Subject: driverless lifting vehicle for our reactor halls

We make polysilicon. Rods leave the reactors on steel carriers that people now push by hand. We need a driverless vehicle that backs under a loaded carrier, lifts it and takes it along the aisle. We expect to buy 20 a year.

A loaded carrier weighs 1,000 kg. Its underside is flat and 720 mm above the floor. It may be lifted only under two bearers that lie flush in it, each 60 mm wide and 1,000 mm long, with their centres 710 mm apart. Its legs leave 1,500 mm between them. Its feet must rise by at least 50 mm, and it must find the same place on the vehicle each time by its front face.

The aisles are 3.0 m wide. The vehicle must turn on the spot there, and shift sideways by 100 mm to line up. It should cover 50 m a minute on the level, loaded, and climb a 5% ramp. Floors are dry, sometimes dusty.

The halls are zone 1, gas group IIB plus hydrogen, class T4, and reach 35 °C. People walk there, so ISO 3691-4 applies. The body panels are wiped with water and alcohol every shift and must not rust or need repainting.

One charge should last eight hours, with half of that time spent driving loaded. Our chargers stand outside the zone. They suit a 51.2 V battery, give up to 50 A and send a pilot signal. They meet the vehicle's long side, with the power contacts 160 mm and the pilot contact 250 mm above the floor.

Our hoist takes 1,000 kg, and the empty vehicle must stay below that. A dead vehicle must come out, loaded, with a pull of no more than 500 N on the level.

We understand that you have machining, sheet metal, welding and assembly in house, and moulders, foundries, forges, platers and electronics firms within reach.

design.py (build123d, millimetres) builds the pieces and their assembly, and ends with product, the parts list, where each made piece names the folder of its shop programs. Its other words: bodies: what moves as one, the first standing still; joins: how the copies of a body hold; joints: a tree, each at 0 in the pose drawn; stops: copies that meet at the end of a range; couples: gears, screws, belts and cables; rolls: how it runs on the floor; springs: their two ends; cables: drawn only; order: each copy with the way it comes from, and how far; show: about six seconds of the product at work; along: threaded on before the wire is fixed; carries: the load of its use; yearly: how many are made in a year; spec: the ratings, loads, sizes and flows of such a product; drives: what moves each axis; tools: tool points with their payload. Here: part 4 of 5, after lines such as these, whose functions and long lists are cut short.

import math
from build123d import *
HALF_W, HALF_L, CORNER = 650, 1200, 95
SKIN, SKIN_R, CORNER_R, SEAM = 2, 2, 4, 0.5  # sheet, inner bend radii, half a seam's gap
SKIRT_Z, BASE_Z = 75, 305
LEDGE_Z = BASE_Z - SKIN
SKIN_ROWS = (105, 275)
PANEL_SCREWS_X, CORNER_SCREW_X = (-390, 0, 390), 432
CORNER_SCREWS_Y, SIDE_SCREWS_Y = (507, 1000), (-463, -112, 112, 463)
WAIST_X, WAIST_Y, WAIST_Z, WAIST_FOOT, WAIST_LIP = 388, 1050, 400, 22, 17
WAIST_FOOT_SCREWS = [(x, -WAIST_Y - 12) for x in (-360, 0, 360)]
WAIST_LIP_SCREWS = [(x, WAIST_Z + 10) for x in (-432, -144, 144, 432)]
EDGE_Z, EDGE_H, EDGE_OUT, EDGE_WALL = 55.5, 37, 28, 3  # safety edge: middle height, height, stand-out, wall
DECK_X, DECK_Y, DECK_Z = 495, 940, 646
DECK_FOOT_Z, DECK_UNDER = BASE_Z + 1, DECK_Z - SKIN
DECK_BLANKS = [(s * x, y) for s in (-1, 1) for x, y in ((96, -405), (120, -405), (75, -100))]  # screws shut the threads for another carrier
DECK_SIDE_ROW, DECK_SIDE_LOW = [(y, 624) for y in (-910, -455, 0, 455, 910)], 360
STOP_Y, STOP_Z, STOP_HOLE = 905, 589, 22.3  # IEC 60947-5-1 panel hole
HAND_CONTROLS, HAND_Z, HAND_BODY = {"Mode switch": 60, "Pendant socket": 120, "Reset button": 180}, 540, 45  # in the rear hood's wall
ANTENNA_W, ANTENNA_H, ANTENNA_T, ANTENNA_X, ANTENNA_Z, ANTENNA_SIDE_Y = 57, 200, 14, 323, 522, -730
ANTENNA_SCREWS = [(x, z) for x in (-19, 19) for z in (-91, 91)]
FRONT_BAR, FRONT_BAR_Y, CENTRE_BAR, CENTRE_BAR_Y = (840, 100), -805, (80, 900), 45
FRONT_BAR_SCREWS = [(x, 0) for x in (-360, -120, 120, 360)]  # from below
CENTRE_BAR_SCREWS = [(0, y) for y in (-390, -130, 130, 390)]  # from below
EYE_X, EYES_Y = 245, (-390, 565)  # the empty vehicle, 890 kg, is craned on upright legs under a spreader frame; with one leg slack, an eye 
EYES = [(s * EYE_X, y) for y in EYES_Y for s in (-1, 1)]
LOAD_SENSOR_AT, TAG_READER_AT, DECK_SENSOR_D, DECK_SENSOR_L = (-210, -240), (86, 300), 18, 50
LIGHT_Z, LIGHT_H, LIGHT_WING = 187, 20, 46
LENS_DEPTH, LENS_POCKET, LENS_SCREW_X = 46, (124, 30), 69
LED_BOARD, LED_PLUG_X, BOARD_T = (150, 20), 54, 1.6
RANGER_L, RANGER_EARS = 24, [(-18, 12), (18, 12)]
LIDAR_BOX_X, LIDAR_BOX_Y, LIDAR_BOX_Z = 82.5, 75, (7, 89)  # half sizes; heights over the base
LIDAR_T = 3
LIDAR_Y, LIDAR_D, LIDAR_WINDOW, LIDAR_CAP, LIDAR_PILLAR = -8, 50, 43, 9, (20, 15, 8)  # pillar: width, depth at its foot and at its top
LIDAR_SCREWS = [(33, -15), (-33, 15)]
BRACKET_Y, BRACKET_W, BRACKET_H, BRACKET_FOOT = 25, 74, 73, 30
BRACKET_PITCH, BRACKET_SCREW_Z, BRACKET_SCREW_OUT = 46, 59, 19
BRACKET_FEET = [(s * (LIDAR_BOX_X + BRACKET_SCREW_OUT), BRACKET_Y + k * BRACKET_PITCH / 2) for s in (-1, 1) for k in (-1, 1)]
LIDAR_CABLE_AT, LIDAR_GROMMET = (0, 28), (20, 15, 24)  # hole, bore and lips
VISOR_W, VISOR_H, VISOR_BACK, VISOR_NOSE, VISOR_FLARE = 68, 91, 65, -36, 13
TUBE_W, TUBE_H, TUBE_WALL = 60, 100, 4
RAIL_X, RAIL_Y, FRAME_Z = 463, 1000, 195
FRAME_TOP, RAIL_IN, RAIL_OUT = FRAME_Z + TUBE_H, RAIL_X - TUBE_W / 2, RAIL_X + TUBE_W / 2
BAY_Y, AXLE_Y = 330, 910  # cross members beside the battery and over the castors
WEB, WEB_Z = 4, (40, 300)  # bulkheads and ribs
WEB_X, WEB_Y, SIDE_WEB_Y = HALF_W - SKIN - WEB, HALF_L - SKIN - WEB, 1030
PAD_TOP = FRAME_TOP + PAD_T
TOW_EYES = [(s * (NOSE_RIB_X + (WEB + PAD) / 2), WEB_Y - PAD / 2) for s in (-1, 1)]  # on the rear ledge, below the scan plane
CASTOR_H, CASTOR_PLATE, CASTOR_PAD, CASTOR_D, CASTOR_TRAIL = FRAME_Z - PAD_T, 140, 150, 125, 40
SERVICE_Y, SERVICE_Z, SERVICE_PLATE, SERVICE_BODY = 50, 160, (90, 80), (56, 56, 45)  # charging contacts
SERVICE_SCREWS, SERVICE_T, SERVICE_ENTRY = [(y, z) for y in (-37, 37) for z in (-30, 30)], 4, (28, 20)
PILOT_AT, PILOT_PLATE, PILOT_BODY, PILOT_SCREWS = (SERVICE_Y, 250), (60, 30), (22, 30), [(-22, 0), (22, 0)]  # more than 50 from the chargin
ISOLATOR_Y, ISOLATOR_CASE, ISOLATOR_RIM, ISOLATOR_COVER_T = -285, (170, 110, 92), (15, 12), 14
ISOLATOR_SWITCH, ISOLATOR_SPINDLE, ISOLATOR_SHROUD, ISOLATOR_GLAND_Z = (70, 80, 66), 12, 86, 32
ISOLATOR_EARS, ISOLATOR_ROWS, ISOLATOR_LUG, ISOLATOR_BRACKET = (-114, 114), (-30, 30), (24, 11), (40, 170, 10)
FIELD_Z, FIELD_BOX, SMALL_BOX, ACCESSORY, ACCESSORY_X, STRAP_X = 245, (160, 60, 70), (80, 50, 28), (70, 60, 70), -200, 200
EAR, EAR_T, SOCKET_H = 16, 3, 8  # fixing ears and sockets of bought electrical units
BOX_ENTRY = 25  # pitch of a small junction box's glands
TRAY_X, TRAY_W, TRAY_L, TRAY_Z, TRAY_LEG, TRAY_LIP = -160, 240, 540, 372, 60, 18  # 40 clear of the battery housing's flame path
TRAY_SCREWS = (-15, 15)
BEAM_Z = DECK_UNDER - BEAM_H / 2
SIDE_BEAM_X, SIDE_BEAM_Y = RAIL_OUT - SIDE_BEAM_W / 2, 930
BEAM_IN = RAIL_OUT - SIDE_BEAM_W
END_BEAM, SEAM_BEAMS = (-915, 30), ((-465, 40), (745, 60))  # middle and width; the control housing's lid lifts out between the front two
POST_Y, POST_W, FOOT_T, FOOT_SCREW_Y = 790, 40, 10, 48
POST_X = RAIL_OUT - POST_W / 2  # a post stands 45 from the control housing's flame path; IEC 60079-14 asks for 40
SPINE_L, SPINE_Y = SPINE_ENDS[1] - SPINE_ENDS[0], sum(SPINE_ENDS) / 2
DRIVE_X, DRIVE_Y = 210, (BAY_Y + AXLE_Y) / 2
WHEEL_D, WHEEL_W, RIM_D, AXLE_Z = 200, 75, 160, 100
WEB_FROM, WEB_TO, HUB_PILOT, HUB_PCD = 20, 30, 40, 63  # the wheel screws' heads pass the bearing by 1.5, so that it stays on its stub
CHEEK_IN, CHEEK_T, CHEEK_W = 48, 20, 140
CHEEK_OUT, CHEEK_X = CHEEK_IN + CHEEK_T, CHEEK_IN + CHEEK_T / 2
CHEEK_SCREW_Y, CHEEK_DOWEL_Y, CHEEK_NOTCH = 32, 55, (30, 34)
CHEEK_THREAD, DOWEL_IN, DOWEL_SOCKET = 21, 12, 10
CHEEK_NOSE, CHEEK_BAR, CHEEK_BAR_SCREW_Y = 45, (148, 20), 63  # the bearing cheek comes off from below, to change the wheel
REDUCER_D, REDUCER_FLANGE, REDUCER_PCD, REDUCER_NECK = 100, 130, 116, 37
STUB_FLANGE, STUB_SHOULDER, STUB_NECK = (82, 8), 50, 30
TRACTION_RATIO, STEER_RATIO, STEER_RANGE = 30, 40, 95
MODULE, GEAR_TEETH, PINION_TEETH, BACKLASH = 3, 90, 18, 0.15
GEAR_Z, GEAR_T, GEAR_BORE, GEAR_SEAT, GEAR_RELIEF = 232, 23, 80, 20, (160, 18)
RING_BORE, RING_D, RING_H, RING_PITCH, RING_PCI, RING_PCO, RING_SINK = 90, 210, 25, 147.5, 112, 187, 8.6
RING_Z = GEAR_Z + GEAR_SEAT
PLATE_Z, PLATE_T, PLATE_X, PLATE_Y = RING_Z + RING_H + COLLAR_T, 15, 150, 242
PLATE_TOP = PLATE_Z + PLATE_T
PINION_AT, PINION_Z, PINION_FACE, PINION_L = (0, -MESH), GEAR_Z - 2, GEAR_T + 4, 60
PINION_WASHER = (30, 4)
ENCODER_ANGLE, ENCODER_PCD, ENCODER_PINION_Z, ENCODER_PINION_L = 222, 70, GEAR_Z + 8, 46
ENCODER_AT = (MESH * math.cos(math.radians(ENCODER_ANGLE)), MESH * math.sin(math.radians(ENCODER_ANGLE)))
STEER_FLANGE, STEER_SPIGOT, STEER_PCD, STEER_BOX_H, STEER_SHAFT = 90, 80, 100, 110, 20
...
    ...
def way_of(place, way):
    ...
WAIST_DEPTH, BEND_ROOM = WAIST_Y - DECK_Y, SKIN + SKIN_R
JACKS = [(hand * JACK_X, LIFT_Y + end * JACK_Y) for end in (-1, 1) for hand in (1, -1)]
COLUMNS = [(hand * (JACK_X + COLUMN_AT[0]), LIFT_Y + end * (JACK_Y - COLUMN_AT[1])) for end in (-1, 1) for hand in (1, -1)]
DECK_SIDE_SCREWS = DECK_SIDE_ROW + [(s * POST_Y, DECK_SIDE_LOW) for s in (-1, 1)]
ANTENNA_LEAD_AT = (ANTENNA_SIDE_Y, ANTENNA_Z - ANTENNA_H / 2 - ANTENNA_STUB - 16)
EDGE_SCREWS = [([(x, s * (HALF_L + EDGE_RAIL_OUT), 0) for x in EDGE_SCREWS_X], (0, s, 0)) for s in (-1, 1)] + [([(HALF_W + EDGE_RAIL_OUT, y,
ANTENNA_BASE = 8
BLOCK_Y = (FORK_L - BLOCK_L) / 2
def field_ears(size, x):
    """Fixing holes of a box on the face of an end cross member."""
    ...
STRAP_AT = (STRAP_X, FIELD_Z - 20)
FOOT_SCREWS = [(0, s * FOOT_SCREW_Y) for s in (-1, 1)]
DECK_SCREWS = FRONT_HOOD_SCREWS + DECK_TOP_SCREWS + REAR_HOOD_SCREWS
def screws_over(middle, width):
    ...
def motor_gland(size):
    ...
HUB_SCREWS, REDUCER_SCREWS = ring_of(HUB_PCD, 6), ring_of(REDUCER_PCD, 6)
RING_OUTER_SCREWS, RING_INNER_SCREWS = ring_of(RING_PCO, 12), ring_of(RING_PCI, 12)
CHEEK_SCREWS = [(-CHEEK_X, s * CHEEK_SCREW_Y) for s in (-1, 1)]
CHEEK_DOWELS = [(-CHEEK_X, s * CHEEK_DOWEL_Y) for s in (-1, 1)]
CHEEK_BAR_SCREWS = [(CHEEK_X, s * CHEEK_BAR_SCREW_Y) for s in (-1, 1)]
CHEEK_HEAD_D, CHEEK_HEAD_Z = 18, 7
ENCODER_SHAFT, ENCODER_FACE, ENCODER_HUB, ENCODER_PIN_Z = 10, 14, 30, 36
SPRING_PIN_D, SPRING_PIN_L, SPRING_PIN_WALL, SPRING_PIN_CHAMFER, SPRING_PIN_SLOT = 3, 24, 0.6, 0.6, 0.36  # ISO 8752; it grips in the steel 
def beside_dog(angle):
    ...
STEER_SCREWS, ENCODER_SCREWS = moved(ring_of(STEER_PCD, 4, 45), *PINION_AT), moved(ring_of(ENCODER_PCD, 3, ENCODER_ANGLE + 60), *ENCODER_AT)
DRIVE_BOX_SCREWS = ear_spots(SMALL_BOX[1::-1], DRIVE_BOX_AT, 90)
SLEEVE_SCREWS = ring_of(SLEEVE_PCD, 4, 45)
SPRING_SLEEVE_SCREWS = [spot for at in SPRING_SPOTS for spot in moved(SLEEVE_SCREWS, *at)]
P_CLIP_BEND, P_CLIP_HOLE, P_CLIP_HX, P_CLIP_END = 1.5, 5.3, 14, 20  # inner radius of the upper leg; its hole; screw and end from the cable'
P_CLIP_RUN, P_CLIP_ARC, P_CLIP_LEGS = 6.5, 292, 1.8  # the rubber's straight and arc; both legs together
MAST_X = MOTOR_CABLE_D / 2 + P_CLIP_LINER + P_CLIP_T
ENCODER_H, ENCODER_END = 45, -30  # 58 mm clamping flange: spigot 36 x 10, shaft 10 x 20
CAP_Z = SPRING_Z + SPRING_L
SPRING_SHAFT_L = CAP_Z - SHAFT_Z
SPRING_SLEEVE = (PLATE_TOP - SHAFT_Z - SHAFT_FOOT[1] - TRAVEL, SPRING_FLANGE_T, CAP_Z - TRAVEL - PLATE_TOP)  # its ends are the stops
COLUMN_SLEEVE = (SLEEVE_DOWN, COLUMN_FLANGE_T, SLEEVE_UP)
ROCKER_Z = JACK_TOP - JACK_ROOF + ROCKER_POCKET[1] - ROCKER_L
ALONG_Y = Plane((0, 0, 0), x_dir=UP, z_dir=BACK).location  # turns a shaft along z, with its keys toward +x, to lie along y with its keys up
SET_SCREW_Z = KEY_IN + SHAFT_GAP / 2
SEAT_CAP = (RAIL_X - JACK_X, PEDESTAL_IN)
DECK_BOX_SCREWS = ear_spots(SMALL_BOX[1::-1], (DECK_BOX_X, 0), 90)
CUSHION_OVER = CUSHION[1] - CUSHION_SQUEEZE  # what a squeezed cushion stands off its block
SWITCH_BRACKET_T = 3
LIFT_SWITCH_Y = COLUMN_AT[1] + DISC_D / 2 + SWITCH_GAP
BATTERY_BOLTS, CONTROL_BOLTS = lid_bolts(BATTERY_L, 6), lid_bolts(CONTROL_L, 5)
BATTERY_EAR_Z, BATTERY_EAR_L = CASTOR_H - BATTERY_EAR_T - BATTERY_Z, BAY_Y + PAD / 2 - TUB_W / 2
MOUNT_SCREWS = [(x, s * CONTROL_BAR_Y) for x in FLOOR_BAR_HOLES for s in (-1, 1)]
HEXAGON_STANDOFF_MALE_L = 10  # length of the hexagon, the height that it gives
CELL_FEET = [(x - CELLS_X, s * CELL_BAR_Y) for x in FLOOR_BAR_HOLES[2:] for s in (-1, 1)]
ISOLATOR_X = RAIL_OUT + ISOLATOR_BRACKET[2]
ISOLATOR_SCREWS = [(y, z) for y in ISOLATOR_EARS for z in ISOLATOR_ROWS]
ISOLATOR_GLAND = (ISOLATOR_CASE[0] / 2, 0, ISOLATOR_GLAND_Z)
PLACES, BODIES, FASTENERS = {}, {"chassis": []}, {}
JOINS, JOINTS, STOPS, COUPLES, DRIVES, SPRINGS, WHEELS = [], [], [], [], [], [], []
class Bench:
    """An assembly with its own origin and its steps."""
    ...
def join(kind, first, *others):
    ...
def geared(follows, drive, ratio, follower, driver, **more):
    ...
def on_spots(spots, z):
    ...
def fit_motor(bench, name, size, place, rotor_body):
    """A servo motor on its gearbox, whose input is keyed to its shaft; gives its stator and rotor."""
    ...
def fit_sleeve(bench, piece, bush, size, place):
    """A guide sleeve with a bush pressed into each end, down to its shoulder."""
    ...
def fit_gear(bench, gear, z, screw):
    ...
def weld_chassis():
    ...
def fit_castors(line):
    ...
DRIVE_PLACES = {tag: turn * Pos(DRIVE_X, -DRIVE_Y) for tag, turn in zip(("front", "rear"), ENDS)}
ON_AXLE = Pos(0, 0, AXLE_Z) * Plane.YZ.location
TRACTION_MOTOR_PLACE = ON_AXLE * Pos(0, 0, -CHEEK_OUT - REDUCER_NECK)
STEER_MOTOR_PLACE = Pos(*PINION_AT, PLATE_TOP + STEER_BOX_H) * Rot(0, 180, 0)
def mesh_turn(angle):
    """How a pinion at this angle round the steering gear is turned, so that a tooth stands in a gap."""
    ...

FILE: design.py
def fit_drive(line, tag):
    origin = DRIVE_PLACES[tag]
    plate, fork, wheel, pinion, counter = (f"{tag} {name}" for name in ("drive plate", "fork", "wheel", "pinion", "encoder pinion"))
    wheel_rotor, steer_rotor, steering, suspension = f"{tag} traction rotor", f"{tag} steering rotor", f"{tag} steering", f"{tag} suspension"

    # wheel and fork
    rim = Bench(origin, wheel)
    hub = rim.put("Wheel hub", ON_AXLE)
    band, tyre = rim.unit([("Tyre band", ON_AXLE), ("Tyre", ON_AXLE)], LEFT)
    join("press", hub, band)  # over the rim's knurl
    b, seat = Bench(origin, fork), ON_AXLE * Pos(0, 0, -CHEEK_OUT)
    place = ON_AXLE * Rot(0, 180, 0) * Pos(0, 0, CHEEK_IN)
    cheek_copy = b.put("Motor cheek", place)
    join("glue", cheek_copy, b.put("Cable cushion", place, UP, 40))
    join("press", cheek_copy, *b.each("Dowel", on_spots(CHEEK_DOWELS, GEAR_Z - DOWEL_IN), UP, 20))
    gear = b.put("Steering gear", Pos(0, 0, GEAR_Z), UP, 30)
    join("glue", gear, b.put("Bore cushion", Pos(0, 0, GEAR_Z + GEAR_RELIEF[1] - BORE_CUSHION_T), UP, 20))
    b.screw("Cap screw", 10, 25, at_z(CHEEK_SCREWS, GEAR_Z + CHEEK_HEAD_Z), UP)
    _, sun, carrier = b.unit([("Hub reducer housing", seat), ("Hub reducer input", seat, wheel_rotor), ("Hub reducer output", seat, wheel)], LEFT, 120)
    b.screw("Cap screw", 8, 25, [point_of(seat, *spot, -10) for spot in REDUCER_SCREWS], LEFT)
    b.take(f"{tag} tyre on hub", rim, RIGHT)
    stub = b.put("Stub axle", ON_AXLE, RIGHT, 20, wheel)
    b.screw("Cap screw", 8, 30, [point_of(ON_AXLE, *spot, WEB_TO + STUB_FLANGE[1]) for spot in HUB_SCREWS], RIGHT, wheel)
    race = ON_AXLE * Pos(0, 0, STUB_SHOULDER)
    inner, _ = b.unit([("Wheel bearing inner ring", race, wheel), ("Wheel bearing outer ring", race)], RIGHT, 30)
    join("press", stub, inner)
    b.put("Bearing cheek", ON_AXLE * Pos(0, 0, CHEEK_IN), RIGHT, 100)
    b.screw("Cap screw", 10, 35, at_z(CHEEK_BAR_SCREWS, GEAR_Z - CHEEK_BAR[1]), DOWN)
    b.unit([("Slewing ring outer", Pos(0, 0, RING_Z)), ("Slewing ring inner", Pos(0, 0, RING_Z), plate)], UP, 30)
    b.screw("Cap screw", 8, 30, at_z(RING_OUTER_SCREWS, RING_Z + RING_H - RING_SINK), UP)
    b.screw("Cap screw", 10, 20, [(0, DOG_R, GEAR_Z + GEAR_T)], UP)  # its head is the dog for switches and stops
    traction_motor = fit_motor(b, "Servo motor", BIG_MOTOR, TRACTION_MOTOR_PLACE, wheel_rotor)

    # drive plate and steering
    top = Bench(origin, plate)
    top.put("Drive plate", Pos(0, 0, PLATE_Z))
    sleeves = [fit_sleeve(top, "Spring sleeve", "Spring bush", SPRING_SLEEVE, place) for place in on_spots(SPRING_SPOTS, PLATE_TOP)]
    top.screw("Cap screw", 6, 25, at_z(SPRING_SLEEVE_SCREWS, PLATE_Z), DOWN)
    top.put("Cable mast", Pos(MAST_X, MAST_Y, PLATE_TOP))
    top.screw("Button screw", 5, 12, at_z(moved(MAST_SCREWS, MAST_X, MAST_Y), PLATE_TOP + MAST_T), UP)
    clip = Plane((MAST_X, CLIP_Y, CLIP_Z), x_dir=BACK, z_dir=LEFT).location
    top.unit([("P-clip band", clip), ("P-clip liner", clip)], LEFT, 10)
    top.screw("Cap screw", 5, 8, [point_of(clip, P_CLIP_HX, 0, P_CLIP_LEGS)], LEFT)
    jacking = Bench(origin * Pos(*JACKING_AT), plate)
    screw = jacking.put("Jacking screw", Pos(0, 0, FRAME_Z + TRAVEL + JACKING_GAP + JACKING_L))
    jacking.put("Lock nut", Pos(0, 0, PLATE_TOP), DOWN, JACKING_L)
    top.take(f"{screw} with nut", jacking)
    top.each("Steering stop", on_spots(beside_dog(DOG_STOP), PLATE_Z), DOWN, 20)
    top.screw("Cap screw", 10, 30, at_z(beside_dog(DOG_STOP), PLATE_TOP), UP)
    top.each("Steering switch", on_spots(beside_dog(SWITCH_ANGLE), SWITCH_Z), UP, 40)
    top.put("Small junction box", Pos(*DRIVE_BOX_AT, PLATE_TOP) * Rot(0, 0, 90))
    top.screw("Button screw", 4, 10, at_z(DRIVE_BOX_SCREWS, PLATE_TOP + EAR_T), UP)
    seat, turned = Pos(*PINION_AT, PLATE_TOP), Rot(0, 0, mesh_turn(-90))
    _, steer_sun, steer_shaft = top.unit([("Steering reducer housing", seat), ("Steering reducer input", seat, steer_rotor), ("Steering reducer output", seat * turned, pinion)])
    top.screw("Cap screw", 6, 20, at_z(STEER_SCREWS, PLATE_TOP + 10), UP)
    small_gear = top.put("Steering pinion", Pos(*PINION_AT, PINION_Z) * turned, DOWN, 70, pinion)
    top.put("Pinion washer", Pos(*PINION_AT, PINION_Z - PINION_WASHER[1]), DOWN, 10, pinion)
    top.screw("Cap screw", 6, 20, [(*PINION_AT, PINION_Z - PINION_WASHER[1])], DOWN, pinion)
    steer_motor = fit_motor(top, "Steering motor", SMALL_MOTOR, STEER_MOTOR_PLACE, steer_rotor)
    seat, turned = Pos(*ENCODER_AT, PLATE_TOP), Rot(0, 0, mesh_turn(ENCODER_ANGLE))
    _, counter_shaft = top.unit([("Steering encoder", seat), ("Steering encoder shaft", seat * turned, counter)])
    top.screw("Cap screw", 4, 12, at_z(ENCODER_SCREWS, PLATE_TOP + 4), UP)
    seat = Pos(*ENCODER_AT, ENCODER_PINION_Z) * turned
    counter_gear = top.put("Encoder pinion", seat, DOWN, 50, counter)
    pin = top.put("Spring pin", seat * facing((SPRING_PIN_L / 2, 0, ENCODER_PIN_Z), RIGHT), way_of(seat, RIGHT), ENCODER_HUB, counter)
    join("press", counter_shaft, pin)
    join("press", counter_gear, pin)
    b.put("Ring collar", Pos(0, 0, RING_Z + RING_H), UP, 20, plate)
    b.take(f"{tag} steering head", top)
    b.screw("Cap screw", 8, 40, at_z(RING_INNER_SCREWS, PLATE_TOP), UP, plate)

    # Shafts, springs and caps go in on the bench. On the chassis each shaft finds its place by its own sleeve, and is screwed down last.
    site = Bench(origin)
    shafts = b.each("Spring shaft", on_spots(SPRING_SPOTS, SHAFT_Z), DOWN, SPRING_SHAFT_L, "chassis")
    for spring, spot in zip(b.each("Suspension spring", on_spots(SPRING_SPOTS, SPRING_Z), UP, 120, "chassis"), SPRING_SPOTS):
        SPRINGS.append({"copy": spring, "from": [plate, site.point(*spot, SPRING_Z)], "to": ["chassis", site.point(*spot, CAP_Z)]})
    caps = b.each("Spring cap", on_spots(SPRING_SPOTS, CAP_Z), UP, 20, "chassis")
    b.screw("Cap screw", 10, 35, at_z(SPRING_SPOTS, CAP_Z + CAP_T), UP, "chassis")  # long enough to draw the free spring down
    site.take(f"{tag} drive unit", b, UP, 500)
    site.each("Shaft screw", [facing(point, DOWN) for point in at_z(SPRING_SPOTS, FRAME_Z)], DOWN, 40)
    line.steps += site.steps

    site.joint(suspension, "slide", "chassis", plate, (0, 0, PLATE_Z), UP, range=[-TRAVEL, TRAVEL])
    STOPS.extend([{"joint": suspension, "at": -TRAVEL, "between": [sleeves[0], shafts[0]]}, {"joint": suspension, "at": TRAVEL, "between": [sleeves[0], caps[0]]}])
    site.joint(steering, "hinge", plate, fork, (0, 0, RING_Z + RING_H / 2), UP, range=[-STEER_RANGE, STEER_RANGE])
    site.joint(wheel, "hinge", fork, wheel, (0, 0, AXLE_Z), RIGHT)
    site.joint(wheel_rotor, "hinge", fork, wheel_rotor, (-CHEEK_OUT - REDUCER_NECK, 0, AXLE_Z), RIGHT)
    site.joint(pinion, "hinge", plate, pinion, (*PINION_AT, PLATE_TOP), UP)
    site.joint(steer_rotor, "hinge", plate, steer_rotor, (*PINION_AT, PLATE_TOP + STEER_BOX_H), UP)
    site.joint(counter, "hinge", plate, counter, (*ENCODER_AT, PLATE_TOP), UP)
    geared(wheel_rotor, wheel, TRACTION_RATIO, sun, carrier, unit=True)
    geared(pinion, steering, -GEAR_TEETH / PINION_TEETH, small_gear, gear)
    geared(counter, steering, -GEAR_TEETH / PINION_TEETH, counter_gear, gear)
    geared(steer_rotor, pinion, STEER_RATIO, steer_sun, steer_shaft, unit=True)
    # Steering: its drive limits the current to 100 of the 215 N m that 1.27 N m x 200 x 0.85 give; the tyre scrubs at 45 N m.
    DRIVES.append({"joint": wheel, "by": traction_motor, "rated": 85, "peak": 200, "speed": 573, "brake": True})
    DRIVES.append({"joint": steering, "by": steer_motor, "rated": 100, "peak": 300, "speed": 45, "brake": False})
    WHEELS.append([wheel, tyre])


# ---------------------------------------------------------------- battery and controls
BATTERY_PLACE, CONTROL_PLACE = Pos(0, 0, BATTERY_Z) * Rot(0, 0, 90), Pos(*CONTROL_AT)


def weld_housing(origin, name, length, height, walls, bar_y):
    b = Bench(origin)
    shell = b.put(f"{name} tub")
    join("weld", shell, *b.each("Floor bar", [turn * Pos(0, bar_y, TUB_T) for turn in ENDS], UP, height))
    ends = [b.put(piece, Pos(0, s * (length - WALL_T) / 2) * Plane.XZ.location, (0, s, 0), 30) for s, piece in zip((-1, 1), walls)]
    join("weld", shell, *ends)
    join("weld", b.put(f"{name} flange", Pos(0, 0, height)), shell, *ends)
    return b, shell


def close_housing(line, origin, name, height, bolts, handles=False):
    b, z = Bench(origin), height + FLANGE_T
    cover = b.put(f"{name} lid", Pos(0, 0, z))
    if handles:
        join("weld", cover, *b.each("Lid handle", [Pos(s * HANDLE_X, 0, z + LID_T) * Rot(0, 0, 90) for s in (-1, 1)]))
        welded, b = b, Bench(origin)
        b.take(f"{cover} with handles", welded, UP, 200)
    b.each("Lid screw", on_spots(bolts, z + LID_T), UP, LID_SCREW_L + 5)
    line.steps += b.steps


def fit_battery(line):
    b, shell = weld_housing(BATTERY_PLACE, "Battery", BATTERY_L, BATTERY_H, ["Battery service wall", "Battery wall"], CELL_BAR_Y)
    for y in (-HANGER_X, HANGER_X):
        hanger = b.put("Battery hanger", Pos(0, y) * Plane.XZ.location, DOWN, 150)
        join("weld", shell, hanger)
        for s, turn in zip((1, -1), ENDS):
            join("weld", b.put("Battery ear", Pos(0, y) * turn * Pos((TUB_W + BATTERY_EAR_L) / 2, 0, BATTERY_EAR_Z), (s, 0, 0), 150), shell, hanger)
    for turn in ENDS:
        seat = turn * Pos(CELLS_X, 0, FLOOR_TOP)
        b.put("Cell module", seat, UP, 300)
        b.screw("Cap screw", 6, 16, [point_of(seat, *spot, 6) for spot in CELL_FEET], UP)
    b.put("Battery shelf", Pos(0, 0, SHELF_Z), UP, 150)
    b.screw("Button screw", 6, 16, at_z(SHELF_SCREWS, SHELF_Z + SHELF_T), UP)
    fit_gear(b, BATTERY_GEAR, SHELF_Z + SHELF_T, 8)
    for s, entries in ((-1, [*BATTERY_SOCKETS, PILOT_SOCKET]), (1, BATTERY_SOCKETS)):
        for x, z in entries:
            b.unit([(part, facing((x, s * BATTERY_L / 2, z), (0, s, 0))) for part in ("Battery socket", "Battery plug")], (0, s, 0), 20)
    close_housing(b, BATTERY_PLACE, "Battery", BATTERY_H, BATTERY_BOLTS)
    line.take("battery", b, DOWN, 400)
    line.screw("Cap screw", 12, 25, [(a * HANGER_X, s * BAY_Y, CASTOR_H - BATTERY_EAR_T) for a in (-1, 1) for s in (-1, 1)], DOWN)
    line.put("Cable tray", Pos(TRAY_X, 0, FRAME_TOP), UP, 300)
    line.screw("Button screw", 4, 6, [(TRAY_X + x, s * BAY_Y, FRAME_TOP + SKIN) for x in TRAY_SCREWS for s in (-1, 1)], UP)


def fit_controls(line):
    b, shell = weld_housing(CONTROL_PLACE, "Control", CONTROL_L, CONTROL_H, ["Control front wall", "Control rear wall"], CONTROL_BAR_Y)
    join("weld", shell, *b.each("Control runner", [Pos(s * RUNNER_X, -DRIVE_Y - CONTROL_AT[1], -RUNNER_T) for s in (-1, 1)], DOWN))
    join("weld", shell, *b.each("Cooling fin", [Plane.YZ.offset(x).location for x in FINS_X], DOWN))
    join("glue", shell, b.put("Gap pad", Pos(0, 0, TUB_T), UP, 300))  # it is self-adhesive
    b.put("Mounting plate", Pos(0, 0, MOUNT_Z), UP, 300)
    b.screw("Button screw", 6, 16, at_z(MOUNT_SCREWS, GEAR_Z0), UP)
    posts, z = moved(STOP_BOARD_HOLES, *STOP_BOARD_AT), GEAR_Z0
    b.each("Standoff", on_spots(posts, z), UP, 20)
    z_board = z + HEXAGON_STANDOFF_MALE_L
    b.put("Stop board", Pos(*STOP_BOARD_AT, z_board), UP, 300)
    b.screw("Cap screw", 3, 6, at_z(posts, z_board + BOARD_T), UP)
    fit_gear(b, CONTROL_GEAR, z, 10)
    for s, glands in ((-1, FRONT_GLANDS), (1, REAR_GLANDS)):
        for name, (x, z_gland, thread) in glands.items():
            b.put("Antenna coupler" if "antenna" in name else f"Gland M{thread}", facing((x, s * CONTROL_L / 2, z_gland), (0, s, 0)), (0, s, 0), 20)
    line.take("controls", b, UP, 400)
    line.screw("Cap screw", 12, 25, [(CONTROL_AT[0] + s * RUNNER_X, -y, CONTROL_AT[2]) for s in (-1, 1) for y in (BAY_Y, AXLE_Y)], UP)


FIELD_Y = AXLE_Y + TUBE_W / 2
ISOLATOR_PLACE = Pos(ISOLATOR_X, ISOLATOR_Y, SERVICE_Z) * Plane.YZ.location


def fit_field_devices(line):
    for turn, accessory in zip(ENDS, ("Floor reader", "Sounder")):
        b = Bench(turn)
        for piece, size, x in (("Field junction box", FIELD_BOX, 0), (accessory, ACCESSORY, ACCESSORY_X)):
            b.put(piece, Plane((x, -FIELD_Y, FIELD_Z), x_dir=UP, z_dir=FRONT).location, UP, 200)
            b.screw("Button screw", 4, 8, at_y(field_ears(size, x), -FIELD_Y - EAR_T), FRONT)
        b.put("Earthing strap", Pos(STRAP_X, -FIELD_Y), FRONT, 20)
        b.screw("Button screw", 4, 8, at_y([STRAP_AT], -FIELD_Y - 4), FRONT)
        line.steps += b.steps
    for piece, at, screws in (("Charging socket", (SERVICE_Y, SERVICE_Z), SERVICE_SCREWS), ("Pilot contact", PILOT_AT, PILOT_SCREWS)):
        line.put(piece, Pos(WEB_X + WEB, *at) * Plane.YZ.location, RIGHT)
        line.screw("Button screw", 4, 8, at_x(moved(screws, *at), WEB_X + WEB + SERVICE_T), RIGHT)
    b = Bench(ISOLATOR_PLACE)
    b.unit([(part, Pos()) for part in ("Isolator", "Isolator cover", "Isolator switch", "Isolator handle")])
    b.put("Gland M25", facing(ISOLATOR_GLAND, RIGHT), RIGHT, 20)
    line.take("isolator with gland", b, RIGHT, 200)
    line.screw("Cap screw", 8, 20, [b.point(*spot, ISOLATOR_LUG[1]) for spot in ISOLATOR_SCREWS], RIGHT)


# ---------------------------------------------------------------- lift
LIFT_MOTOR_PLACE = Plane((0, LIFT_Y - BEVEL_NECK, LINE_Z), x_dir=DOWN, z_dir=BACK).location


def fit_shaft(line, piece, length, origin, body):
    """A floating shaft with its keys and a jaw coupling at each end, pushed along the origin's y onto a gearbox at the origin."""
    b, keyed = Bench(origin, body), Bench(origin, body)
    middle = STUB_END + SHAFT_GAP + length / 2
    shaft = keyed.put(piece, Pos(0, middle) * ALONG_Y)
    join("press", shaft, *keyed.each("Key", [Pos(0, middle + s * (length / 2 - KEY_IN), LINE_D / 2 - KEY_DEEP) * Rot(0, 0, 90) for s in (-1, 1)], UP, 10))
    sleeves = [middle + s * (length + SHAFT_GAP) / 2 for s in (-1, 1)]
    for s, y in zip((-1, 1), sleeves):
        place = Pos(0, y) * ALONG_Y
        keyed.unit([("Coupling hub", place), ("Coupling spider", place), ("Coupling hub", place * Rot(180, 0, 0))], (0, s, 0), 40)
    b.take(f"{shaft} with couplings", keyed, path=[(0, 32, 0), (0, 0, 200)])
    line.steps += b.steps
    return b, [(0, y + s * SET_SCREW_Z, LINE_D / 2 - KEY_DEEP + KEY_W + 8) for y in sleeves for s in (-1, 1)]


def set_shaft(line, b, points):
    b.steps = []
    b.screw("Set screw", 5, 8, points, UP)
    line.steps += b.steps


def fit_lift_drive(line):
    """Motor, gearboxes and cross shafts go in on their plate; gives the copies that mesh."""
    b, head = Bench(), Bench()
    b.put("Gearbox plate", Pos(0, LIFT_Y, SEAT_Z - SEAT_T))
    b.put("Small junction box", Pos(DECK_BOX_X, LIFT_Y, SEAT_Z - SEAT_T) * Rot(0, 180, 90), DOWN)
    b.screw("Button screw", 4, 10, at_z(moved(DECK_BOX_SCREWS, y=LIFT_Y), SEAT_Z - SEAT_T - EAR_T), DOWN)
    centre = Pos(0, LIFT_Y, SEAT_Z) * Rot(0, 0, 90)
    _, cross, pinion = head.unit([("Centre gearbox housing", centre), ("Centre gearbox shaft", centre * Pos(0, 0, LINE_H) * ALONG_Y, "cross shafts"),
                                  ("Centre gearbox input", Plane((0, LIFT_Y, LINE_Z), x_dir=DOWN, z_dir=FRONT).location, "lift rotor")])
    motor = fit_motor(head, "Servo motor", BIG_MOTOR, LIFT_MOTOR_PLACE, "lift rotor")
    b.take("lift motor on its gearbox", head)
    b.screw("Cap screw", 8, 20, at_z(moved(BEVEL_FEET, y=LIFT_Y), SEAT_Z + 8), UP)
    corners = []
    for hand, side, turn in zip((1, -1), ("right", "left"), ENDS):
        cross_shaft = fit_shaft(b, "Cross shaft", CROSS_SHAFT_L, Pos(0, LIFT_Y, LINE_Z) * turn * Rot(0, 0, -90), "cross shafts")
        box = Pos(hand * LINE_X, LIFT_Y, SEAT_Z) * turn
        axis = box * Pos(0, 0, LINE_H)
        # a right-hand and a left-hand box: both bevel wheels lie toward the rear, so that the line shafts turn opposite ways and all four jacks rise together
        name = "Corner gearbox" if hand > 0 else "Left corner gearbox"
        corners.append(b.unit([(f"{name} housing", box), (f"{name} shaft", Pos(axis.position) * ALONG_Y, f"{side} line shafts"),
                               (f"{name} input", axis * Rot(0, 0, 90) * ALONG_Y, "cross shafts")], (hand, 0, 0), 200))
        b.screw("Cap screw", 8, 20, at_z(moved(BEVEL_FEET, hand * LINE_X, LIFT_Y), SEAT_Z + 8), UP)
        set_shaft(b, *cross_shaft)
    line.take("lift drive", b, UP, 200)
    line.screw("Cap screw", 8, 30, [(s * RAIL_X + x, LIFT_Y + y, SEAT_Z) for s in (-1, 1) for x, y in CAP_SCREWS], UP)
    return motor, pinion, cross, corners


def fit_lift(line):
    motor, pinion, cross, corners = fit_lift_drive(line)
    line.joint("lift", "slide", "chassis", "fixture", (0, LIFT_Y, FORK_Z), UP, range=LIFT_RANGE)
    line.joint("cross shafts", "hinge", "chassis", "cross shafts", (0, LIFT_Y, LINE_Z), RIGHT)
    line.joint("lift rotor", "hinge", "chassis", "lift rotor", (0, LIFT_Y - BEVEL_NECK, LINE_Z), BACK)
    # 3.18 N m x 3 through two bevel stages (0.85) and self-locking jacks of 0.27 efficiency, 1 mm a turn of the worm; load and fixture weigh 10.6 kN
    DRIVES.append({"joint": "lift", "by": motor, "rated": 13000, "peak": 25000, "speed": 16.7, "brake": True})
    for hand, side, turn, (_, bevel_wheel, bevel_pinion) in zip((1, -1), ("right", "left"), ENDS, corners):
        shafts = f"{side} line shafts"
        line.joint(shafts, "hinge", "chassis", shafts, (hand * LINE_X, LIFT_Y, LINE_Z), (0, hand, 0))
        for end, tag in zip((-1, 1), ("front", "rear")):
            line_shaft = fit_shaft(line, "Line shaft", LINE_SHAFT_L, Pos(hand * LINE_X, LIFT_Y, LINE_Z) * ENDS[end < 0], shafts)
            b, nut = Bench(Pos(hand * JACK_X, LIFT_Y + end * JACK_Y, SEAT_Z)), f"{tag} {side} jack wheel"
            spots = lambda points, z: [(hand * x, -end * y, z) for x, y in points]
            b.put("Jack seat", Plane((0, 0, -SEAT_T / 2), x_dir=(hand, 0, 0), z_dir=(0, 0, -hand * end)).location)
            _, wheel, screw, *_, worm = b.unit([("Jack housing", turn), ("Jack wheel", turn, nut), ("Jack screw", turn, "fixture"), ("Jack rocker", Pos(0, 0, ROCKER_Z), "fixture"), ("Jack head", turn, "fixture"),
                                                ("Jack worm", Pos(hand * WORM_OFF, 0, LINE_H) * ENDS[end > 0] * ALONG_Y, shafts)], UP, 130)
            b.screw("Cap screw", 8, 25, spots(JACK_FEET, 12), UP)
            column_at = Pos(*spots([COLUMN_AT], 0)[0])
            guide = fit_sleeve(b, "Column guide", "Column bush", COLUMN_SLEEVE, column_at)
            b.screw("Cap screw", 6, 20, spots(moved(SLEEVE_SCREWS, *COLUMN_AT), COLUMN_FLANGE_T), UP)
            column = b.put("Guide column", column_at * Pos(0, 0, COLUMN_Z - SEAT_Z), UP, 220, "fixture")
            disc = b.put("Stop disc", column_at * Pos(0, 0, COLUMN_Z - SEAT_Z - DISC_T), DOWN, 20, "fixture")
            b.screw("Cap screw", 10, 25, spots([COLUMN_AT], COLUMN_Z - SEAT_Z - DISC_T), DOWN, "fixture")
            if (hand, end) == (1, -1):
                b.put("Switch bracket", Pos(COLUMN_AT[0], 0), BACK, 60)
                b.screw("Button screw", 5, 12, spots(SEAT_BRACKET, SWITCH_BRACKET_T), UP)
                b.each("Lift switch", [facing((COLUMN_AT[0], LIFT_SWITCH_Y, z - SEAT_Z), BACK) for z in LIFT_SWITCH_Z], BACK, 70)
                STOPS.extend([{"joint": "lift", "at": LIFT_RANGE[0], "between": [column, guide]}, {"joint": "lift", "at": LIFT_RANGE[1], "between": [disc, guide]}])
            line.take(f"{tag} {side} jack", b, path=[(0, end * 31, 0), (0, 0, 350)])
            line.screw("Cap screw", 8, 30, [b.point(*p) for p in spots(moved(CAP_SCREWS, *SEAT_CAP), 0)], UP)
            set_shaft(line, *line_shaft)
            b.joint(nut, "hinge", "chassis", nut, (0, 0, LINE_H), UP)
            if (hand, end) == (1, -1):
                geared(nut, "lift", -360 / JACK_LEAD, wheel, screw, unit=True)
                geared(shafts, nut, JACK_RATIO, worm, wheel, unit=True)
            else:
                geared(nut, shafts, 1 / JACK_RATIO, wheel, worm, unit=True)
        if hand > 0:
            geared("cross shafts", shafts, 1, bevel_pinion, bevel_wheel, unit=True)
        else:
            geared(shafts, "cross shafts", 1, bevel_wheel, bevel_pinion, unit=True)
    geared("lift rotor", "cross shafts", BEVEL_RATIO, pinion, cross, unit=True)


def fit_fixture(line):
    b, z = Bench(body="fixture"), FORK_Z + BLOCK_T
    tie = b.put("Tie bar", Pos(0, FORK_Y[1] - TIE_W / 2, z))
    for hand, side, turn in zip((1, -1), ("Right", "Left"), ENDS):
        rail = b.put(f"{side} lifting rail", Pos(hand * FORK_X, LIFT_Y, z) * turn, (hand, 0, 0))
        blocks = [Plane((hand * FORK_X, LIFT_Y + end * BLOCK_Y, FORK_Z + BLOCK_T / 2), x_dir=(hand, 0, 0), z_dir=(0, 0, hand * end)).location for end in (-1, 1)]
        blocks = b.each("Lifting block", blocks, DOWN)
        join("weld", rail, tie, *blocks, b.put("Rail stiffener", Pos(hand * FORK_X, LIFT_Y, z - STIFFENER[2] / 2), DOWN))
        for end, block_copy in zip((-1, 1), blocks):
            join("weld", block_copy, b.put("Jack guard", Pos(hand * JACK_X, LIFT_Y + end * JACK_Y, FORK_Z), DOWN))
    line.each("Column cushion", [facing(point, DOWN) for point in at_z(COLUMNS, FORK_Z)], UP, 30, "fixture")
    line.take("fixture", b, UP, 200)
    line.screw("Cap screw", 6, 20, [(*spot, z) for jack in JACKS for spot in moved(ring_of(JACK_PCD, 4, 45), *jack)], UP, "fixture")
    line.each("Column cushion", on_spots(COLUMNS, z), UP, 30, "fixture")
    line.each("Column washer", on_spots(COLUMNS, z + CUSHION_OVER), UP, 20, "fixture")
    line.screw("Button screw", 8, 25, at_z(COLUMNS, z + CUSHION_OVER + COLUMN_WASHER_T), UP, "fixture")
    line.put("Locating post", Pos(*LOCATOR_AT, FORK_TOP), UP, 25, "fixture")

# ---------------------------------------------------------------- deck frame and deck skins
def fit_deck_frame(line):
    b = Bench()
    spines = b.each("Deck spine", [Pos(s * EYE_X, SPINE_Y, BEAM_Z) for s in (-1, 1)])
    seams = [b.put(f"{name} seam beam", Pos(0, y, BEAM_Z), (0, y / abs(y), 0)) for name, (y, _) in zip(("Front", "Rear"), SEAM_BEAMS)]
    for s, spine in zip((-1, 1), spines):
        join("weld", spine, *seams, *b.each("Eye boss", [Pos(s * EYE_X, y, DECK_UNDER) for y in EYES_Y], DOWN))
    sides = [b.put(f"{name} deck beam", Pos(hand * SIDE_BEAM_X, 0, BEAM_Z), (hand, 0, 0)) for name, hand in (("Right", 1), ("Left", -1))]
    ends = b.each("Deck end beam", [turn * Pos(0, END_BEAM[0], BEAM_Z) for turn in ENDS])
    posts = []
    for side, turn in zip(sides, ENDS):
        join("weld", side, *seams, *ends)
        for s in (-1, 1):
            foot = turn * Pos(RAIL_X, s * POST_Y, PAD_TOP)
            posts.append((b.put("Deck post", foot * Pos(POST_X - RAIL_X, 0, FOOT_T), DOWN), foot))
            join("weld", posts[-1][0], side, b.put("Post foot", foot, DOWN))
    for post, foot in posts:
        b.rivet(5, post, [point_of(foot, TUBE_W / 2, 0, DECK_SIDE_LOW - PAD_TOP)], way_of(foot, RIGHT))
    for hand, side in zip((1, -1), sides):
        b.rivet(5, side, at_x(DECK_SIDE_ROW, hand * RAIL_OUT), (hand, 0, 0))
        b.rivet(5, side, [(x, y, DECK_UNDER) for x, y in DECK_SCREWS if hand * x > BEAM_IN], UP)
    for tube, (middle, width) in zip(seams + ends, (*SEAM_BEAMS, END_BEAM, (-END_BEAM[0], END_BEAM[1]))):
        b.rivet(5, tube, at_z(screws_over(middle, width), DECK_UNDER), UP)
    line.take("deck frame", b, UP, 400)
    line.screw("Cap screw", 10, 20, [(a * RAIL_X, s * POST_Y + y, PAD_TOP + FOOT_T) for a in (-1, 1) for s in (-1, 1) for _, y in FOOT_SCREWS], UP)


FRONT_ANTENNA_PLACE = Pos(ANTENNA_X, -DECK_Y, ANTENNA_Z) * Plane.XZ.location
SIDE_ANTENNA_PLACE = Pos(DECK_X, ANTENNA_SIDE_Y, ANTENNA_Z) * Plane.YZ.location


def fit_antenna(b, sheet, place):
    out = way_of(place, UP)
    b.clinch(4, sheet, [point_of(place, *spot, -SKIN) for spot in ANTENNA_SCREWS], way_of(place, DOWN))
    b.unit([("Antenna", place), ("Antenna plug", place)], out, 20)
    b.screw("Button screw", 4, 12, [point_of(place, *spot, ANTENNA_BASE) for spot in ANTENNA_SCREWS], out)


def fit_deck_skins(line):
    for hand, side, turn in zip((1, -1), ("Right", "Left"), ENDS):
        b = Bench(turn)
        sheet = b.put(f"{side} deck side", Plane.YZ.offset(DECK_X - SKIN).location)
        for s in (-1, 1):
            place = Pos(DECK_X, s * STOP_Y, STOP_Z) * Plane.YZ.location
            b.unit([(f"Stop button {part}", place) for part in ("collar", "bezel", "head")], RIGHT, 20)
            b.put("Stop button nut", place, LEFT, 20)
            b.put("Stop button contacts", place, LEFT, 20)
        if hand > 0:
            join("snap", sheet, b.put("Antenna grommet", facing((DECK_X, *ANTENNA_LEAD_AT), RIGHT), RIGHT, 10))
            fit_antenna(b, sheet, SIDE_ANTENNA_PLACE)
        line.take(f"{side} deck side", b, (hand, 0, 0))
        line.screw("Button screw", 5, 12, [b.point(*p) for p in at_x(DECK_SIDE_SCREWS, DECK_X)], (hand, 0, 0))
    b = Bench()
    b.clinch(5, b.put("Deck top", Pos(0, 0, DECK_UNDER)), at_z(DECK_BLANKS, DECK_UNDER), DOWN)
    b.screw("Button screw", 5, 8, at_z(DECK_BLANKS, DECK_Z), UP)
    b.put("Centre bar", Pos(0, CENTRE_BAR_Y, DECK_Z))
    b.screw("Button screw", 5, 12, at_z(moved(CENTRE_BAR_SCREWS, y=CENTRE_BAR_Y), DECK_UNDER), DOWN)
    for piece, at in (("Load sensor", LOAD_SENSOR_AT), ("Tag reader", TAG_READER_AT)):
        b.put(piece, Pos(*at, DECK_Z), UP, 60)
        b.put("Deck sensor nut", Pos(*at, DECK_UNDER - 4), DOWN, 60)
    line.take("deck top", b)
    for end, name, turn in zip((-1, 1), ("Front", "Rear"), ENDS):
        b = Bench(turn)
        sheet = b.put(f"{name} deck hood", Pos(0, -DECK_Y))
        b.clinch(5, sheet, at_y(WAIST_LIP_SCREWS, SKIN - DECK_Y), BACK)
        if end < 0:
            fit_antenna(b, sheet, FRONT_ANTENNA_PLACE)
            b.put("Front bar", Pos(0, FRONT_BAR_Y, DECK_Z))
            b.screw("Button screw", 5, 12, at_z(moved(FRONT_BAR_SCREWS, y=FRONT_BAR_Y), DECK_UNDER), DOWN)
        else:
            for piece, x in HAND_CONTROLS.items():
                place = Pos(-x, -DECK_Y, HAND_Z) * Plane.XZ.location
                b.put(piece, place, FRONT, HAND_BODY + 5)
                b.put("Panel nut", place, BACK, HAND_BODY + 5)
        line.take(f"{name} deck hood", b, path=[(0, end * 8, 8), (0, end * HAND_BODY, 0), (0, 0, 400)])
    line.screw("Button screw", 5, 12, at_z(DECK_SCREWS, DECK_Z), UP)
    line.each("Eye bolt", [Pos(x, y, DECK_Z) * Rot(0, 0, turn) for (x, y), turn in zip(EYES, (80, 90, 60, 80))], UP, 30)


# ---------------------------------------------------------------- base skins: TIG welded corners, ground and brushed
def light_place(hand):
    return Pos(hand * (HALF_W - CORNER / 2), CORNER / 2 - HALF_L, LIGHT_Z) * Rot(0, 0, hand * 45)


def lidar_box(origin):
    b, roof = Bench(origin), LIDAR_BOX_Z[1]
    cover = b.put("Lidar cover")
    for s in (-1, 1):
        end = Bench(origin)
        plate = end.put("Lidar box end", Pos(s * (LIDAR_BOX_X - LIDAR_T / 2), 0) * Plane.YZ.location)
        end.clinch(5, plate, [(s * (LIDAR_BOX_X - LIDAR_T), BRACKET_Y + k * BRACKET_PITCH / 2, BRACKET_SCREW_Z) for k in (-1, 1)], (-s, 0, 0))
        b.take(f"{plate} with nuts", end, (s, 0, 0), 20)
        join("weld", cover, plate)
    visor = Bench(origin * Pos(0, 0, roof))
    hood = visor.put("Lidar hood")
    gussets = visor.each("Hood gusset", [Pos(s * (VISOR_W / 2 - LIDAR_T - 1.5), 0) * Plane.YZ.location for s in (-1, 1)], DOWN)
    join("weld", hood, *gussets)
    b.take(f"{hood} with gussets", visor)
    join("weld", cover, hood, *gussets)
    b.unit([(part, Pos(0, LIDAR_Y, roof)) for part in ("Lidar body", "Lidar window")], DOWN, 150)
    b.screw("Button screw", 4, 10, at_z(moved(LIDAR_SCREWS, y=LIDAR_Y), roof), UP)
    for s, turn in zip((1, -1), ENDS):
        b.put("Lidar bracket", Pos(s * LIDAR_BOX_X, BRACKET_Y) * turn, (s, 0, 0), 20)
        b.screw("Cap screw", 5, 8, [(s * (LIDAR_BOX_X + LIDAR_T), BRACKET_Y + k * BRACKET_PITCH / 2, BRACKET_SCREW_Z) for k in (-1, 1)], (s, 0, 0))
    return b, cover


def fit_base_skins(line):
    for turn, side, end in zip(ENDS, ("Service", "Plain"), ("End panel", "Rear end panel")):
        site = Bench(turn)
        site.put("Edge rail", Pos(0, 0, EDGE_Z), RIGHT, 700)
        rail = f"Edge rail-{len(PLACES['Edge rail'])}"
        for points, out in EDGE_SCREWS:
            site.screw("Countersunk screw", 4, 10, [(x, y, EDGE_Z) for x, y, _ in points], out)
        join("glue", rail, site.put("Safety edge", Pos(0, 0, EDGE_Z), RIGHT, 700))  # its back is self-adhesive
        b = Bench(turn)
        panel = b.put(end, Pos(0, -HALF_L))
        b.clinch(5, panel, at_z(WAIST_FOOT_SCREWS, LEDGE_Z), DOWN)
        site.take(f"{panel} with nuts", b, path=[(0, -8, 8), (0, -200, 0)])
        site.screw("Button screw", 6, 16, [(x, -HALF_L, z) for x in PANEL_SCREWS_X for z in SKIN_ROWS], FRONT)
        site.put(f"{side} side cover", Pos(HALF_W, 0), RIGHT, 200)
        site.screw("Button screw", 6, 16, [(HALF_W, y, z) for y in SIDE_SCREWS_Y for z in SKIN_ROWS], RIGHT)
        for hand, name in ((1, "Right"), (-1, "Left")):
            b, corner, light = Bench(turn), Pos(hand * HALF_W, -HALF_L), light_place(hand)
            wall = b.put(f"{name} corner wall", corner)
            top = b.put(f"{name} corner top", corner * Pos(0, 0, LEDGE_Z))
            join("weld", wall, top)
            if hand > 0:
                b.clinch(5, top, [point_of(LIDAR_PLACE, *spot, -SKIN) for spot in BRACKET_FEET], DOWN)
                join("snap", top, b.put("Lidar grommet", LIDAR_PLACE * Pos(*LIDAR_CABLE_AT), UP, 10))
            lamp = Bench(turn * light)
            lens = lamp.put("Light lens")
            lamp.put("LED board", Pos(0, LENS_DEPTH + BOARD_T) * Plane.XZ.location, BACK, 20)
            lamp.screw("Cap screw", 3, 10, [(s * LENS_SCREW_X, LENS_DEPTH + BOARD_T, 0) for s in (-1, 1)], BACK)
            lamp.unit([(part, Pos(0, 0, LIGHT_H / 2)) for part in ("Range sensor", "Range sensor face")], UP, 20)
            lamp.screw("Cap screw", 3, 10, at_z(RANGER_EARS, LIGHT_H / 2 + EAR_T), UP)
            b.take(f"{lens} with board", lamp, way_of(light, BACK), 60)
            join("glue", wall, lens)  # sealed in with silicone
            site.take(f"{wall} with light", b, (hand * DIAGONAL, -DIAGONAL, 0), 300)
            site.screw("Button screw", 6, 16, [(hand * CORNER_SCREW_X, -HALF_L, z) for z in SKIN_ROWS], FRONT)
            site.screw("Button screw", 6, 16, [(hand * HALF_W, -y, z) for y in CORNER_SCREWS_Y for z in SKIN_ROWS], (hand, 0, 0))
        b = Bench(turn)
        waist = b.put("Waist cover", Pos(0, -WAIST_Y))
        for hand in (1, -1):
            place = Plane((hand * WAIST_X, BEND_ROOM - WAIST_Y, BASE_Z), x_dir=(hand, 1, 0), z_dir=(1, -hand, 0)).location * Pos(0, 0, -hand * SKIN / 2)
            join("weld", waist, b.put("Waist cheek", place, (hand, 0, 0), 30))
        site.take(f"{waist} with cheeks", b, path=[(0, -45, 0), (0, 0, 400)])
        site.screw("Cap screw", 5, 8, at_y(WAIST_LIP_SCREWS, -DECK_Y - SKIN), FRONT)
        site.screw("Cap screw", 5, 8, at_z(WAIST_FOOT_SCREWS, BASE_Z + SKIN), UP)
        box, cover = lidar_box(turn * LIDAR_PLACE)
        site.take(f"{cover} with lidar", box)
        site.screw("Cap screw", 5, 8, [point_of(LIDAR_PLACE, *spot, LIDAR_T) for spot in BRACKET_FEET], UP)
        line.steps += site.steps
    line.each("Eye bolt", [place * Rot(0, 0, 90) for place in on_spots(TOW_EYES, BASE_Z)], UP, 30)


# Every screw of the castors, wheel units, lift and housing mounts goes in with medium threadlocker
# Service, with the vehicle on stands: a wheel comes off from below after its bearing cheek and six screws, the battery after four screws and five plugs, the isolator after the right side cover.
# The steering drives lie under the hoods, the jacks, shafts and lift motor behind the deck sides. Under the front hood, the control housing's lid lifts straight out.
# Without power: take off the deck sides, wind both jacking screws down until the wheels are clear, and tow the vehicle on its castors, loaded or not, with 450 N.
LINE = weld_chassis()
fit_castors(LINE)
for drive_end in DRIVE_PLACES:
    fit_drive(LINE, drive_end)
fit_battery(LINE)
fit_controls(LINE)
fit_lift(LINE)
fit_field_devices(LINE)
fit_deck_frame(LINE)
close_housing(LINE, CONTROL_PLACE, "Control", CONTROL_H, CONTROL_BOLTS, handles=True)
fit_deck_skins(LINE)
fit_fixture(LINE)
fit_base_skins(LINE)


# ================================================================ harness
CABLES = []
POWER, MOTOR, SIGNAL, NETWORK, RED = "black rubber", "orange plastic", "light blue plastic", "green plastic", "red plastic"


def cable(d, finish, *route, origin=Location()):
    """route: the ends and corners, each corner rounded (a fourth figure is a wider radius); a body's name stands before the points that it carries."""
    body, points = "chassis", []
    for item in route:
        if isinstance(item, str):
            body = item
        else:
            points.append((body, Vector(point_of(origin, *item[:3])), max([3.25 * d, *item[3:]])))
    ways = [(b[1] - a[1]).normalized() for a, b in zip(points, points[1:])]
    marks = [(*points[0][:2], ways[0])]
    for (body, corner, radius), before, after in zip(points[1:], ways, ways[1:]):
        reach = radius * math.tan(math.radians(before.get_angle(after)) / 2)
        marks += [(body, corner - before * reach, before), (body, corner + after * reach, after)] if reach > 0.1 else [(body, corner, after)]
    marks.append((*points[-1][:2], ways[-1]))
    CABLES.append({"d": d, "finish": finish, "through": [[body, [round(v, 2) for v in at], [round(v, 4) for v in way]] for body, at, way in marks]})


GEAR_BACK = 90
TRAY_END = TRAY_L / 2 + 15


def top_of(unit):
    return GEAR_Z0 + CONTROL_GEAR[unit][0][2]


def from_controls(name, out):
    """From a unit's plug through its gland in the rear wall, to a corner so far outside."""
    x, z, _ = REAR_GLANDS[name]
    return [point_of(CONTROL_PLACE, x, y, z) for y in (GEAR_BACK, CONTROL_L / 2 + out)]


def to_front_wall(name, unit, plug, riser=-136, over=222):
    """From a plug on top of a unit, over the computer and down to a gland in the front wall."""
    x, z, _ = FRONT_GLANDS[name]
    return [point_of(CONTROL_PLACE, *p) for p in ((*plug, top_of(unit)), (*plug, over), (x, riser, over), (x, riser, z))]


def before_front_wall(name, out):
    x, z, _ = FRONT_GLANDS[name]
    return point_of(CONTROL_PLACE, x, -CONTROL_L / 2 - out, z)


def computer_plug(name):
    return (COMPUTER_PLUGS[name], COMPUTER_PLUGS_Y)


def along_tray(d, x, end=TRAY_END):
    return [(x, y, TRAY_Z + d / 2 + 0.5) for y in (-TRAY_END, end)]


def on_drive(tag, *points):
    return [(*point_of(DRIVE_PLACES[tag], *p[:3]), *p[3:]) for p in points]


def wire_battery():
    z, pole_z, shelf, y = BATTERY_Z + SOCKET_Z, 258, BATTERY_Z + SHELF_Z + SHELF_T, SERVICE_Y
    inside, plug = BATTERY_L / 2 - WALL_T, BATTERY_L / 2 + PLUG_OUT
    top = lambda name: shelf + BATTERY_GEAR[name][0][2]
    cable(8, POWER, (-177, 140, 248), (-215, 140, 248), (-215, -140, 248), (-177, -140, 248))  # the modules in series
    cable(8, RED, (153, -140, pole_z), (110, -140, pole_z), (110, -70, pole_z))  # plus to the main fuse
    cable(8, RED, (150, -y - 4, z), (inside, -y - 4, z))  # on to the isolator
    cable(8, RED, (inside, 4 - y, z), (195, 4 - y, z), (168, 4 - y, 297), (12.5, 4 - y, 297))  # back to the first contactor
    cable(8, RED, (-42.5, -y, z), (-92.5, -y, z))  # to the second
    cable(8, RED, (-147.5, -y - 4, z), (-inside, -y - 4, z))  # and out to the drives
    cable(8, POWER, (153, 140, pole_z), (60, 140, pole_z), (60, 72, pole_z), (25, 72, pole_z))  # minus to the manager
    cable(8, POWER, (-105, 12, z), (-150, 12, z), (-195, 4 - y, z), (-inside, 4 - y, z))  # and out to the drives
    for x in (-138, -102):  # the precharge unit bridges the second contactor
        cable(4, RED, (x, -77.5, z), (x, -89, z))
    cable(4, SIGNAL, (-120, -54.5, top("Contactor")), (-120, -54.5, 320), (-120, -106, 320), (-120, -106, top("Precharge unit")))  # its coil
    cable(8, RED, (12.5, -34, 290), (50, -34, 290), (50, 80, 290), (87.5, 80, 290))  # charging: plus from behind the isolator to the third contactor
    cable(8, RED, (142.5, 80, z), (165, 80, z), (200, y + 4, z), (inside, y + 4, z))  # and out to the charging contacts
    cable(8, POWER, (25, y - 4, z), (inside, y - 4, z))  # minus through the manager's charge switch
    cable(4, POWER, (-40, 75, top("Battery manager")), (-40, 75, 316), (-40, 110, 316), (-40, 110, top("Pilot barrier")))  # the barrier's supply and output
    pilot = PILOT_SOCKET[0]
    cable(4, SIGNAL, (20, 110, top("Pilot barrier")), (20, 110, 316), (60, pilot, 316), (200, pilot, 316), (200, pilot, z), (inside, pilot, z))  # pilot, intrinsically safe from here on
    cable(5, SIGNAL, (plug, pilot, z), (335, pilot, z), (335, pilot, 165), (560, pilot, 165), (560, pilot, PILOT_AT[1]), (560, *PILOT_AT), (WEB_X + WEB - PILOT_BODY[1], *PILOT_AT))
    cable(4, SIGNAL, (-60, 62, top("Battery manager")), (-60, 62, 318), (115, 92, 318), (115, 92, top("Contactor")))  # the third contactor's coil
    cable(4, RED, (12.5, -30, z), (35, -30, z), (35, 8, z), (55, 8, z))  # from ahead of the contactors to the control fuse
    cable(4, RED, (75, 8, top("Control fuse")), (75, 8, 298), (20, -11, 298), (-170, -11, 298), (-205, -y, z + 8), (-inside, -y, z + 8))  # and out to the converter
    cable(9, SIGNAL, (-inside, y, z - 2), (-105, y, z - 2))  # CAN
    for x, side in ((-120, -3), (-15, 3)):  # coils and mirror contacts
        cable(4, SIGNAL, (-inside, y + side, z + 7), (-200, y + side, z + 7), (-175, y + side, 323), (x, y + side, 323), (x, -y, 323), (x, -y, top("Contactor")))
    for s in (-1, 1):  # cell taps and thermistors
        cable(4, SIGNAL, (-60, s * 130, BATTERY_Z + FLOOR_TOP + CELLS[2]), (-60, s * 130, 310), (-60, 45 + s * 25, 310), (-60, 45 + s * 25, top("Battery manager")))
    out = plug + 75
    switch = point_of(ISOLATOR_PLACE, ISOLATOR_SWITCH[0] / 2, 0, ISOLATOR_GLAND_Z)
    for s, end in ((-1, [(switch[0], -y, SERVICE_Z), switch]), (1, [(WEB_X + WEB - SERVICE_BODY[2] - SERVICE_ENTRY[1], y, SERVICE_Z)])):  # two cores to the isolator, two to the charging contacts
        cable(16, POWER, (plug, s * y, z), (out, s * y, z), (out, s * y, SERVICE_Z), *end)
    cable(16, POWER, *from_controls("power", 165), (-out, -170, 350), (-out, -y, z), (-plug, -y, z))
    cable(9, SIGNAL, *from_controls("battery", 115), (-124, -TRAY_END, 388), (-124, y, 388), (-170, y, 405), (-out, y, 405), (-out, y, z), (-plug, y, z))


def wire_controls():
    def bridge(d, finish, a, first, b, second, z, via=()):
        cable(d, finish, (*a, top_of(first)), *at_z([a, *via, b], z), (*b, top_of(second)), origin=CONTROL_PLACE)

    source = ((-141, 66), "Converter")
    for k, (x, unit) in enumerate((x, unit) for unit in ("Lift drive", "Twin drive") for x, _ in CONTROL_GEAR[unit][1]):
        bridge(4, RED, *source, (x - 3, KEEP_ALIVE_Y), unit, 182, [(86, KEEP_ALIVE_Y + 12)] * (k == 2))  # 24 V for logic and encoders, looped from drive to drive
        source = ((x + 3, KEEP_ALIVE_Y), unit)
        bridge(8, RED, (-95, 32 + 16 * k), "Distribution block", (x, 32 + 16 * k), unit, 200)
        bridge(4, SIGNAL, (75 + 12 * k, -10 * k), "Safety controller", (x, -10 * k), unit, 190)  # CAN, safe torque off and brake
    bridge(5, RED, (-105, 82), "Distribution block", (-150, 82), "Converter", 165)
    bridge(5, RED, (-157, 30), "Converter", computer_plug("supply"), "Computer", 212)
    bridge(5, RED, (-150, 98), "Converter", (86, 80), "Safety controller", 212)
    bridge(5, NETWORK, computer_plug("network"), "Computer", (70, -30), "Safety controller", 200)
    bridge(3, RED, (-154, 26), "Converter", (-53, -60), "Fan", 160)
    board = GEAR_Z0 + HEXAGON_STANDOFF_MALE_L + BOARD_T
    (x, y), *plugs = moved(STOP_BOARD_PLUGS.values(), *STOP_BOARD_AT)
    cable(5, RED, (x, 17, 85), (x, y, 85), (x, y, board), origin=CONTROL_PLACE)
    for k, (x, y) in enumerate(plugs):  # stop channels; coils and brakes
        cable(6, SIGNAL, (x, y, board), (x, y, 224 + 10 * k), (112, 24 * k, 224 + 10 * k), (112, 24 * k, top_of("Safety controller")), origin=CONTROL_PLACE)


def wire_drives():
    gland, steer_gland = point_of(TRACTION_MOTOR_PLACE, *motor_gland(BIG_MOTOR)), point_of(STEER_MOTOR_PLACE, *motor_gland(SMALL_MOTOR))
    steer_z, notch_z, box_top, entry_z = steer_gland[2] - 34, GEAR_Z - CHEEK_NOTCH[1] / 2, PLATE_TOP + SMALL_BOX[2], PLATE_TOP + SMALL_BOX[2] / 2
    arch = [(0, CLIP_Y, CLIP_Z - 55), *[(0, y, ARCH_Z, CLIP_Y / 2 - 3) for y in (CLIP_Y, 0)]]
    traction = {"front": [*from_controls("front traction", 175), (100, -300, 390)], "rear": [*from_controls("rear traction", 115), *along_tray(14, -167, 120), (-175, 220, 385)]}
    steering = {"front": [*from_controls("front steering", 85), (60, -438, 375), (70, -580, steer_z)],
                "rear": [*from_controls("rear steering", 85), *along_tray(10, -148), (-170, 350, 375), (-170, 470, 375), (-130, 600, steer_z)]}
    sensors = {"front": [*from_controls("front sensors", 80)], "rear": [*from_controls("rear sensors", 115), *along_tray(9, -124, 200), (-130, 260, 395), (-180, 350, 410), (-180, 410, 410)]}
    for tag, place in DRIVE_PLACES.items():
        plate, fork = f"{tag} drive plate", f"{tag} fork"
        cable(MOTOR_CABLE_D, MOTOR, *traction[tag], plate, *on_drive(tag, *arch), fork, *on_drive(tag, (0, 0, notch_z), (-95, 0, notch_z), (-165, 0, gland[2]), gland))
        cable(10, MOTOR, *steering[tag], plate, *on_drive(tag, (*steer_gland[:2], steer_z), steer_gland))
        cable(9, SIGNAL, *sensors[tag], plate, *on_drive(tag, (*DRIVE_BOX_AT, sensors[tag][-1][2]), (*DRIVE_BOX_AT, box_top)))
        cable(6, SIGNAL, plate, (*ENCODER_AT, PLATE_TOP + ENCODER_H), (*ENCODER_AT, 370), (-BOX_ENTRY, DRIVE_BOX_AT[1], 360), (-BOX_ENTRY, DRIVE_BOX_AT[1], box_top), origin=place)
        for s, (x, y) in zip((-1, 1), beside_dog(SWITCH_ANGLE)):
            cable(4, SIGNAL, plate, (x, y, SWITCH_Z + SWITCH_L), (x, y, 335), (s * 45, 55, 335), (s * BOX_ENTRY, 105, entry_z), (s * BOX_ENTRY, DRIVE_BOX_AT[1] - SMALL_BOX[1] / 2, entry_z), origin=place)
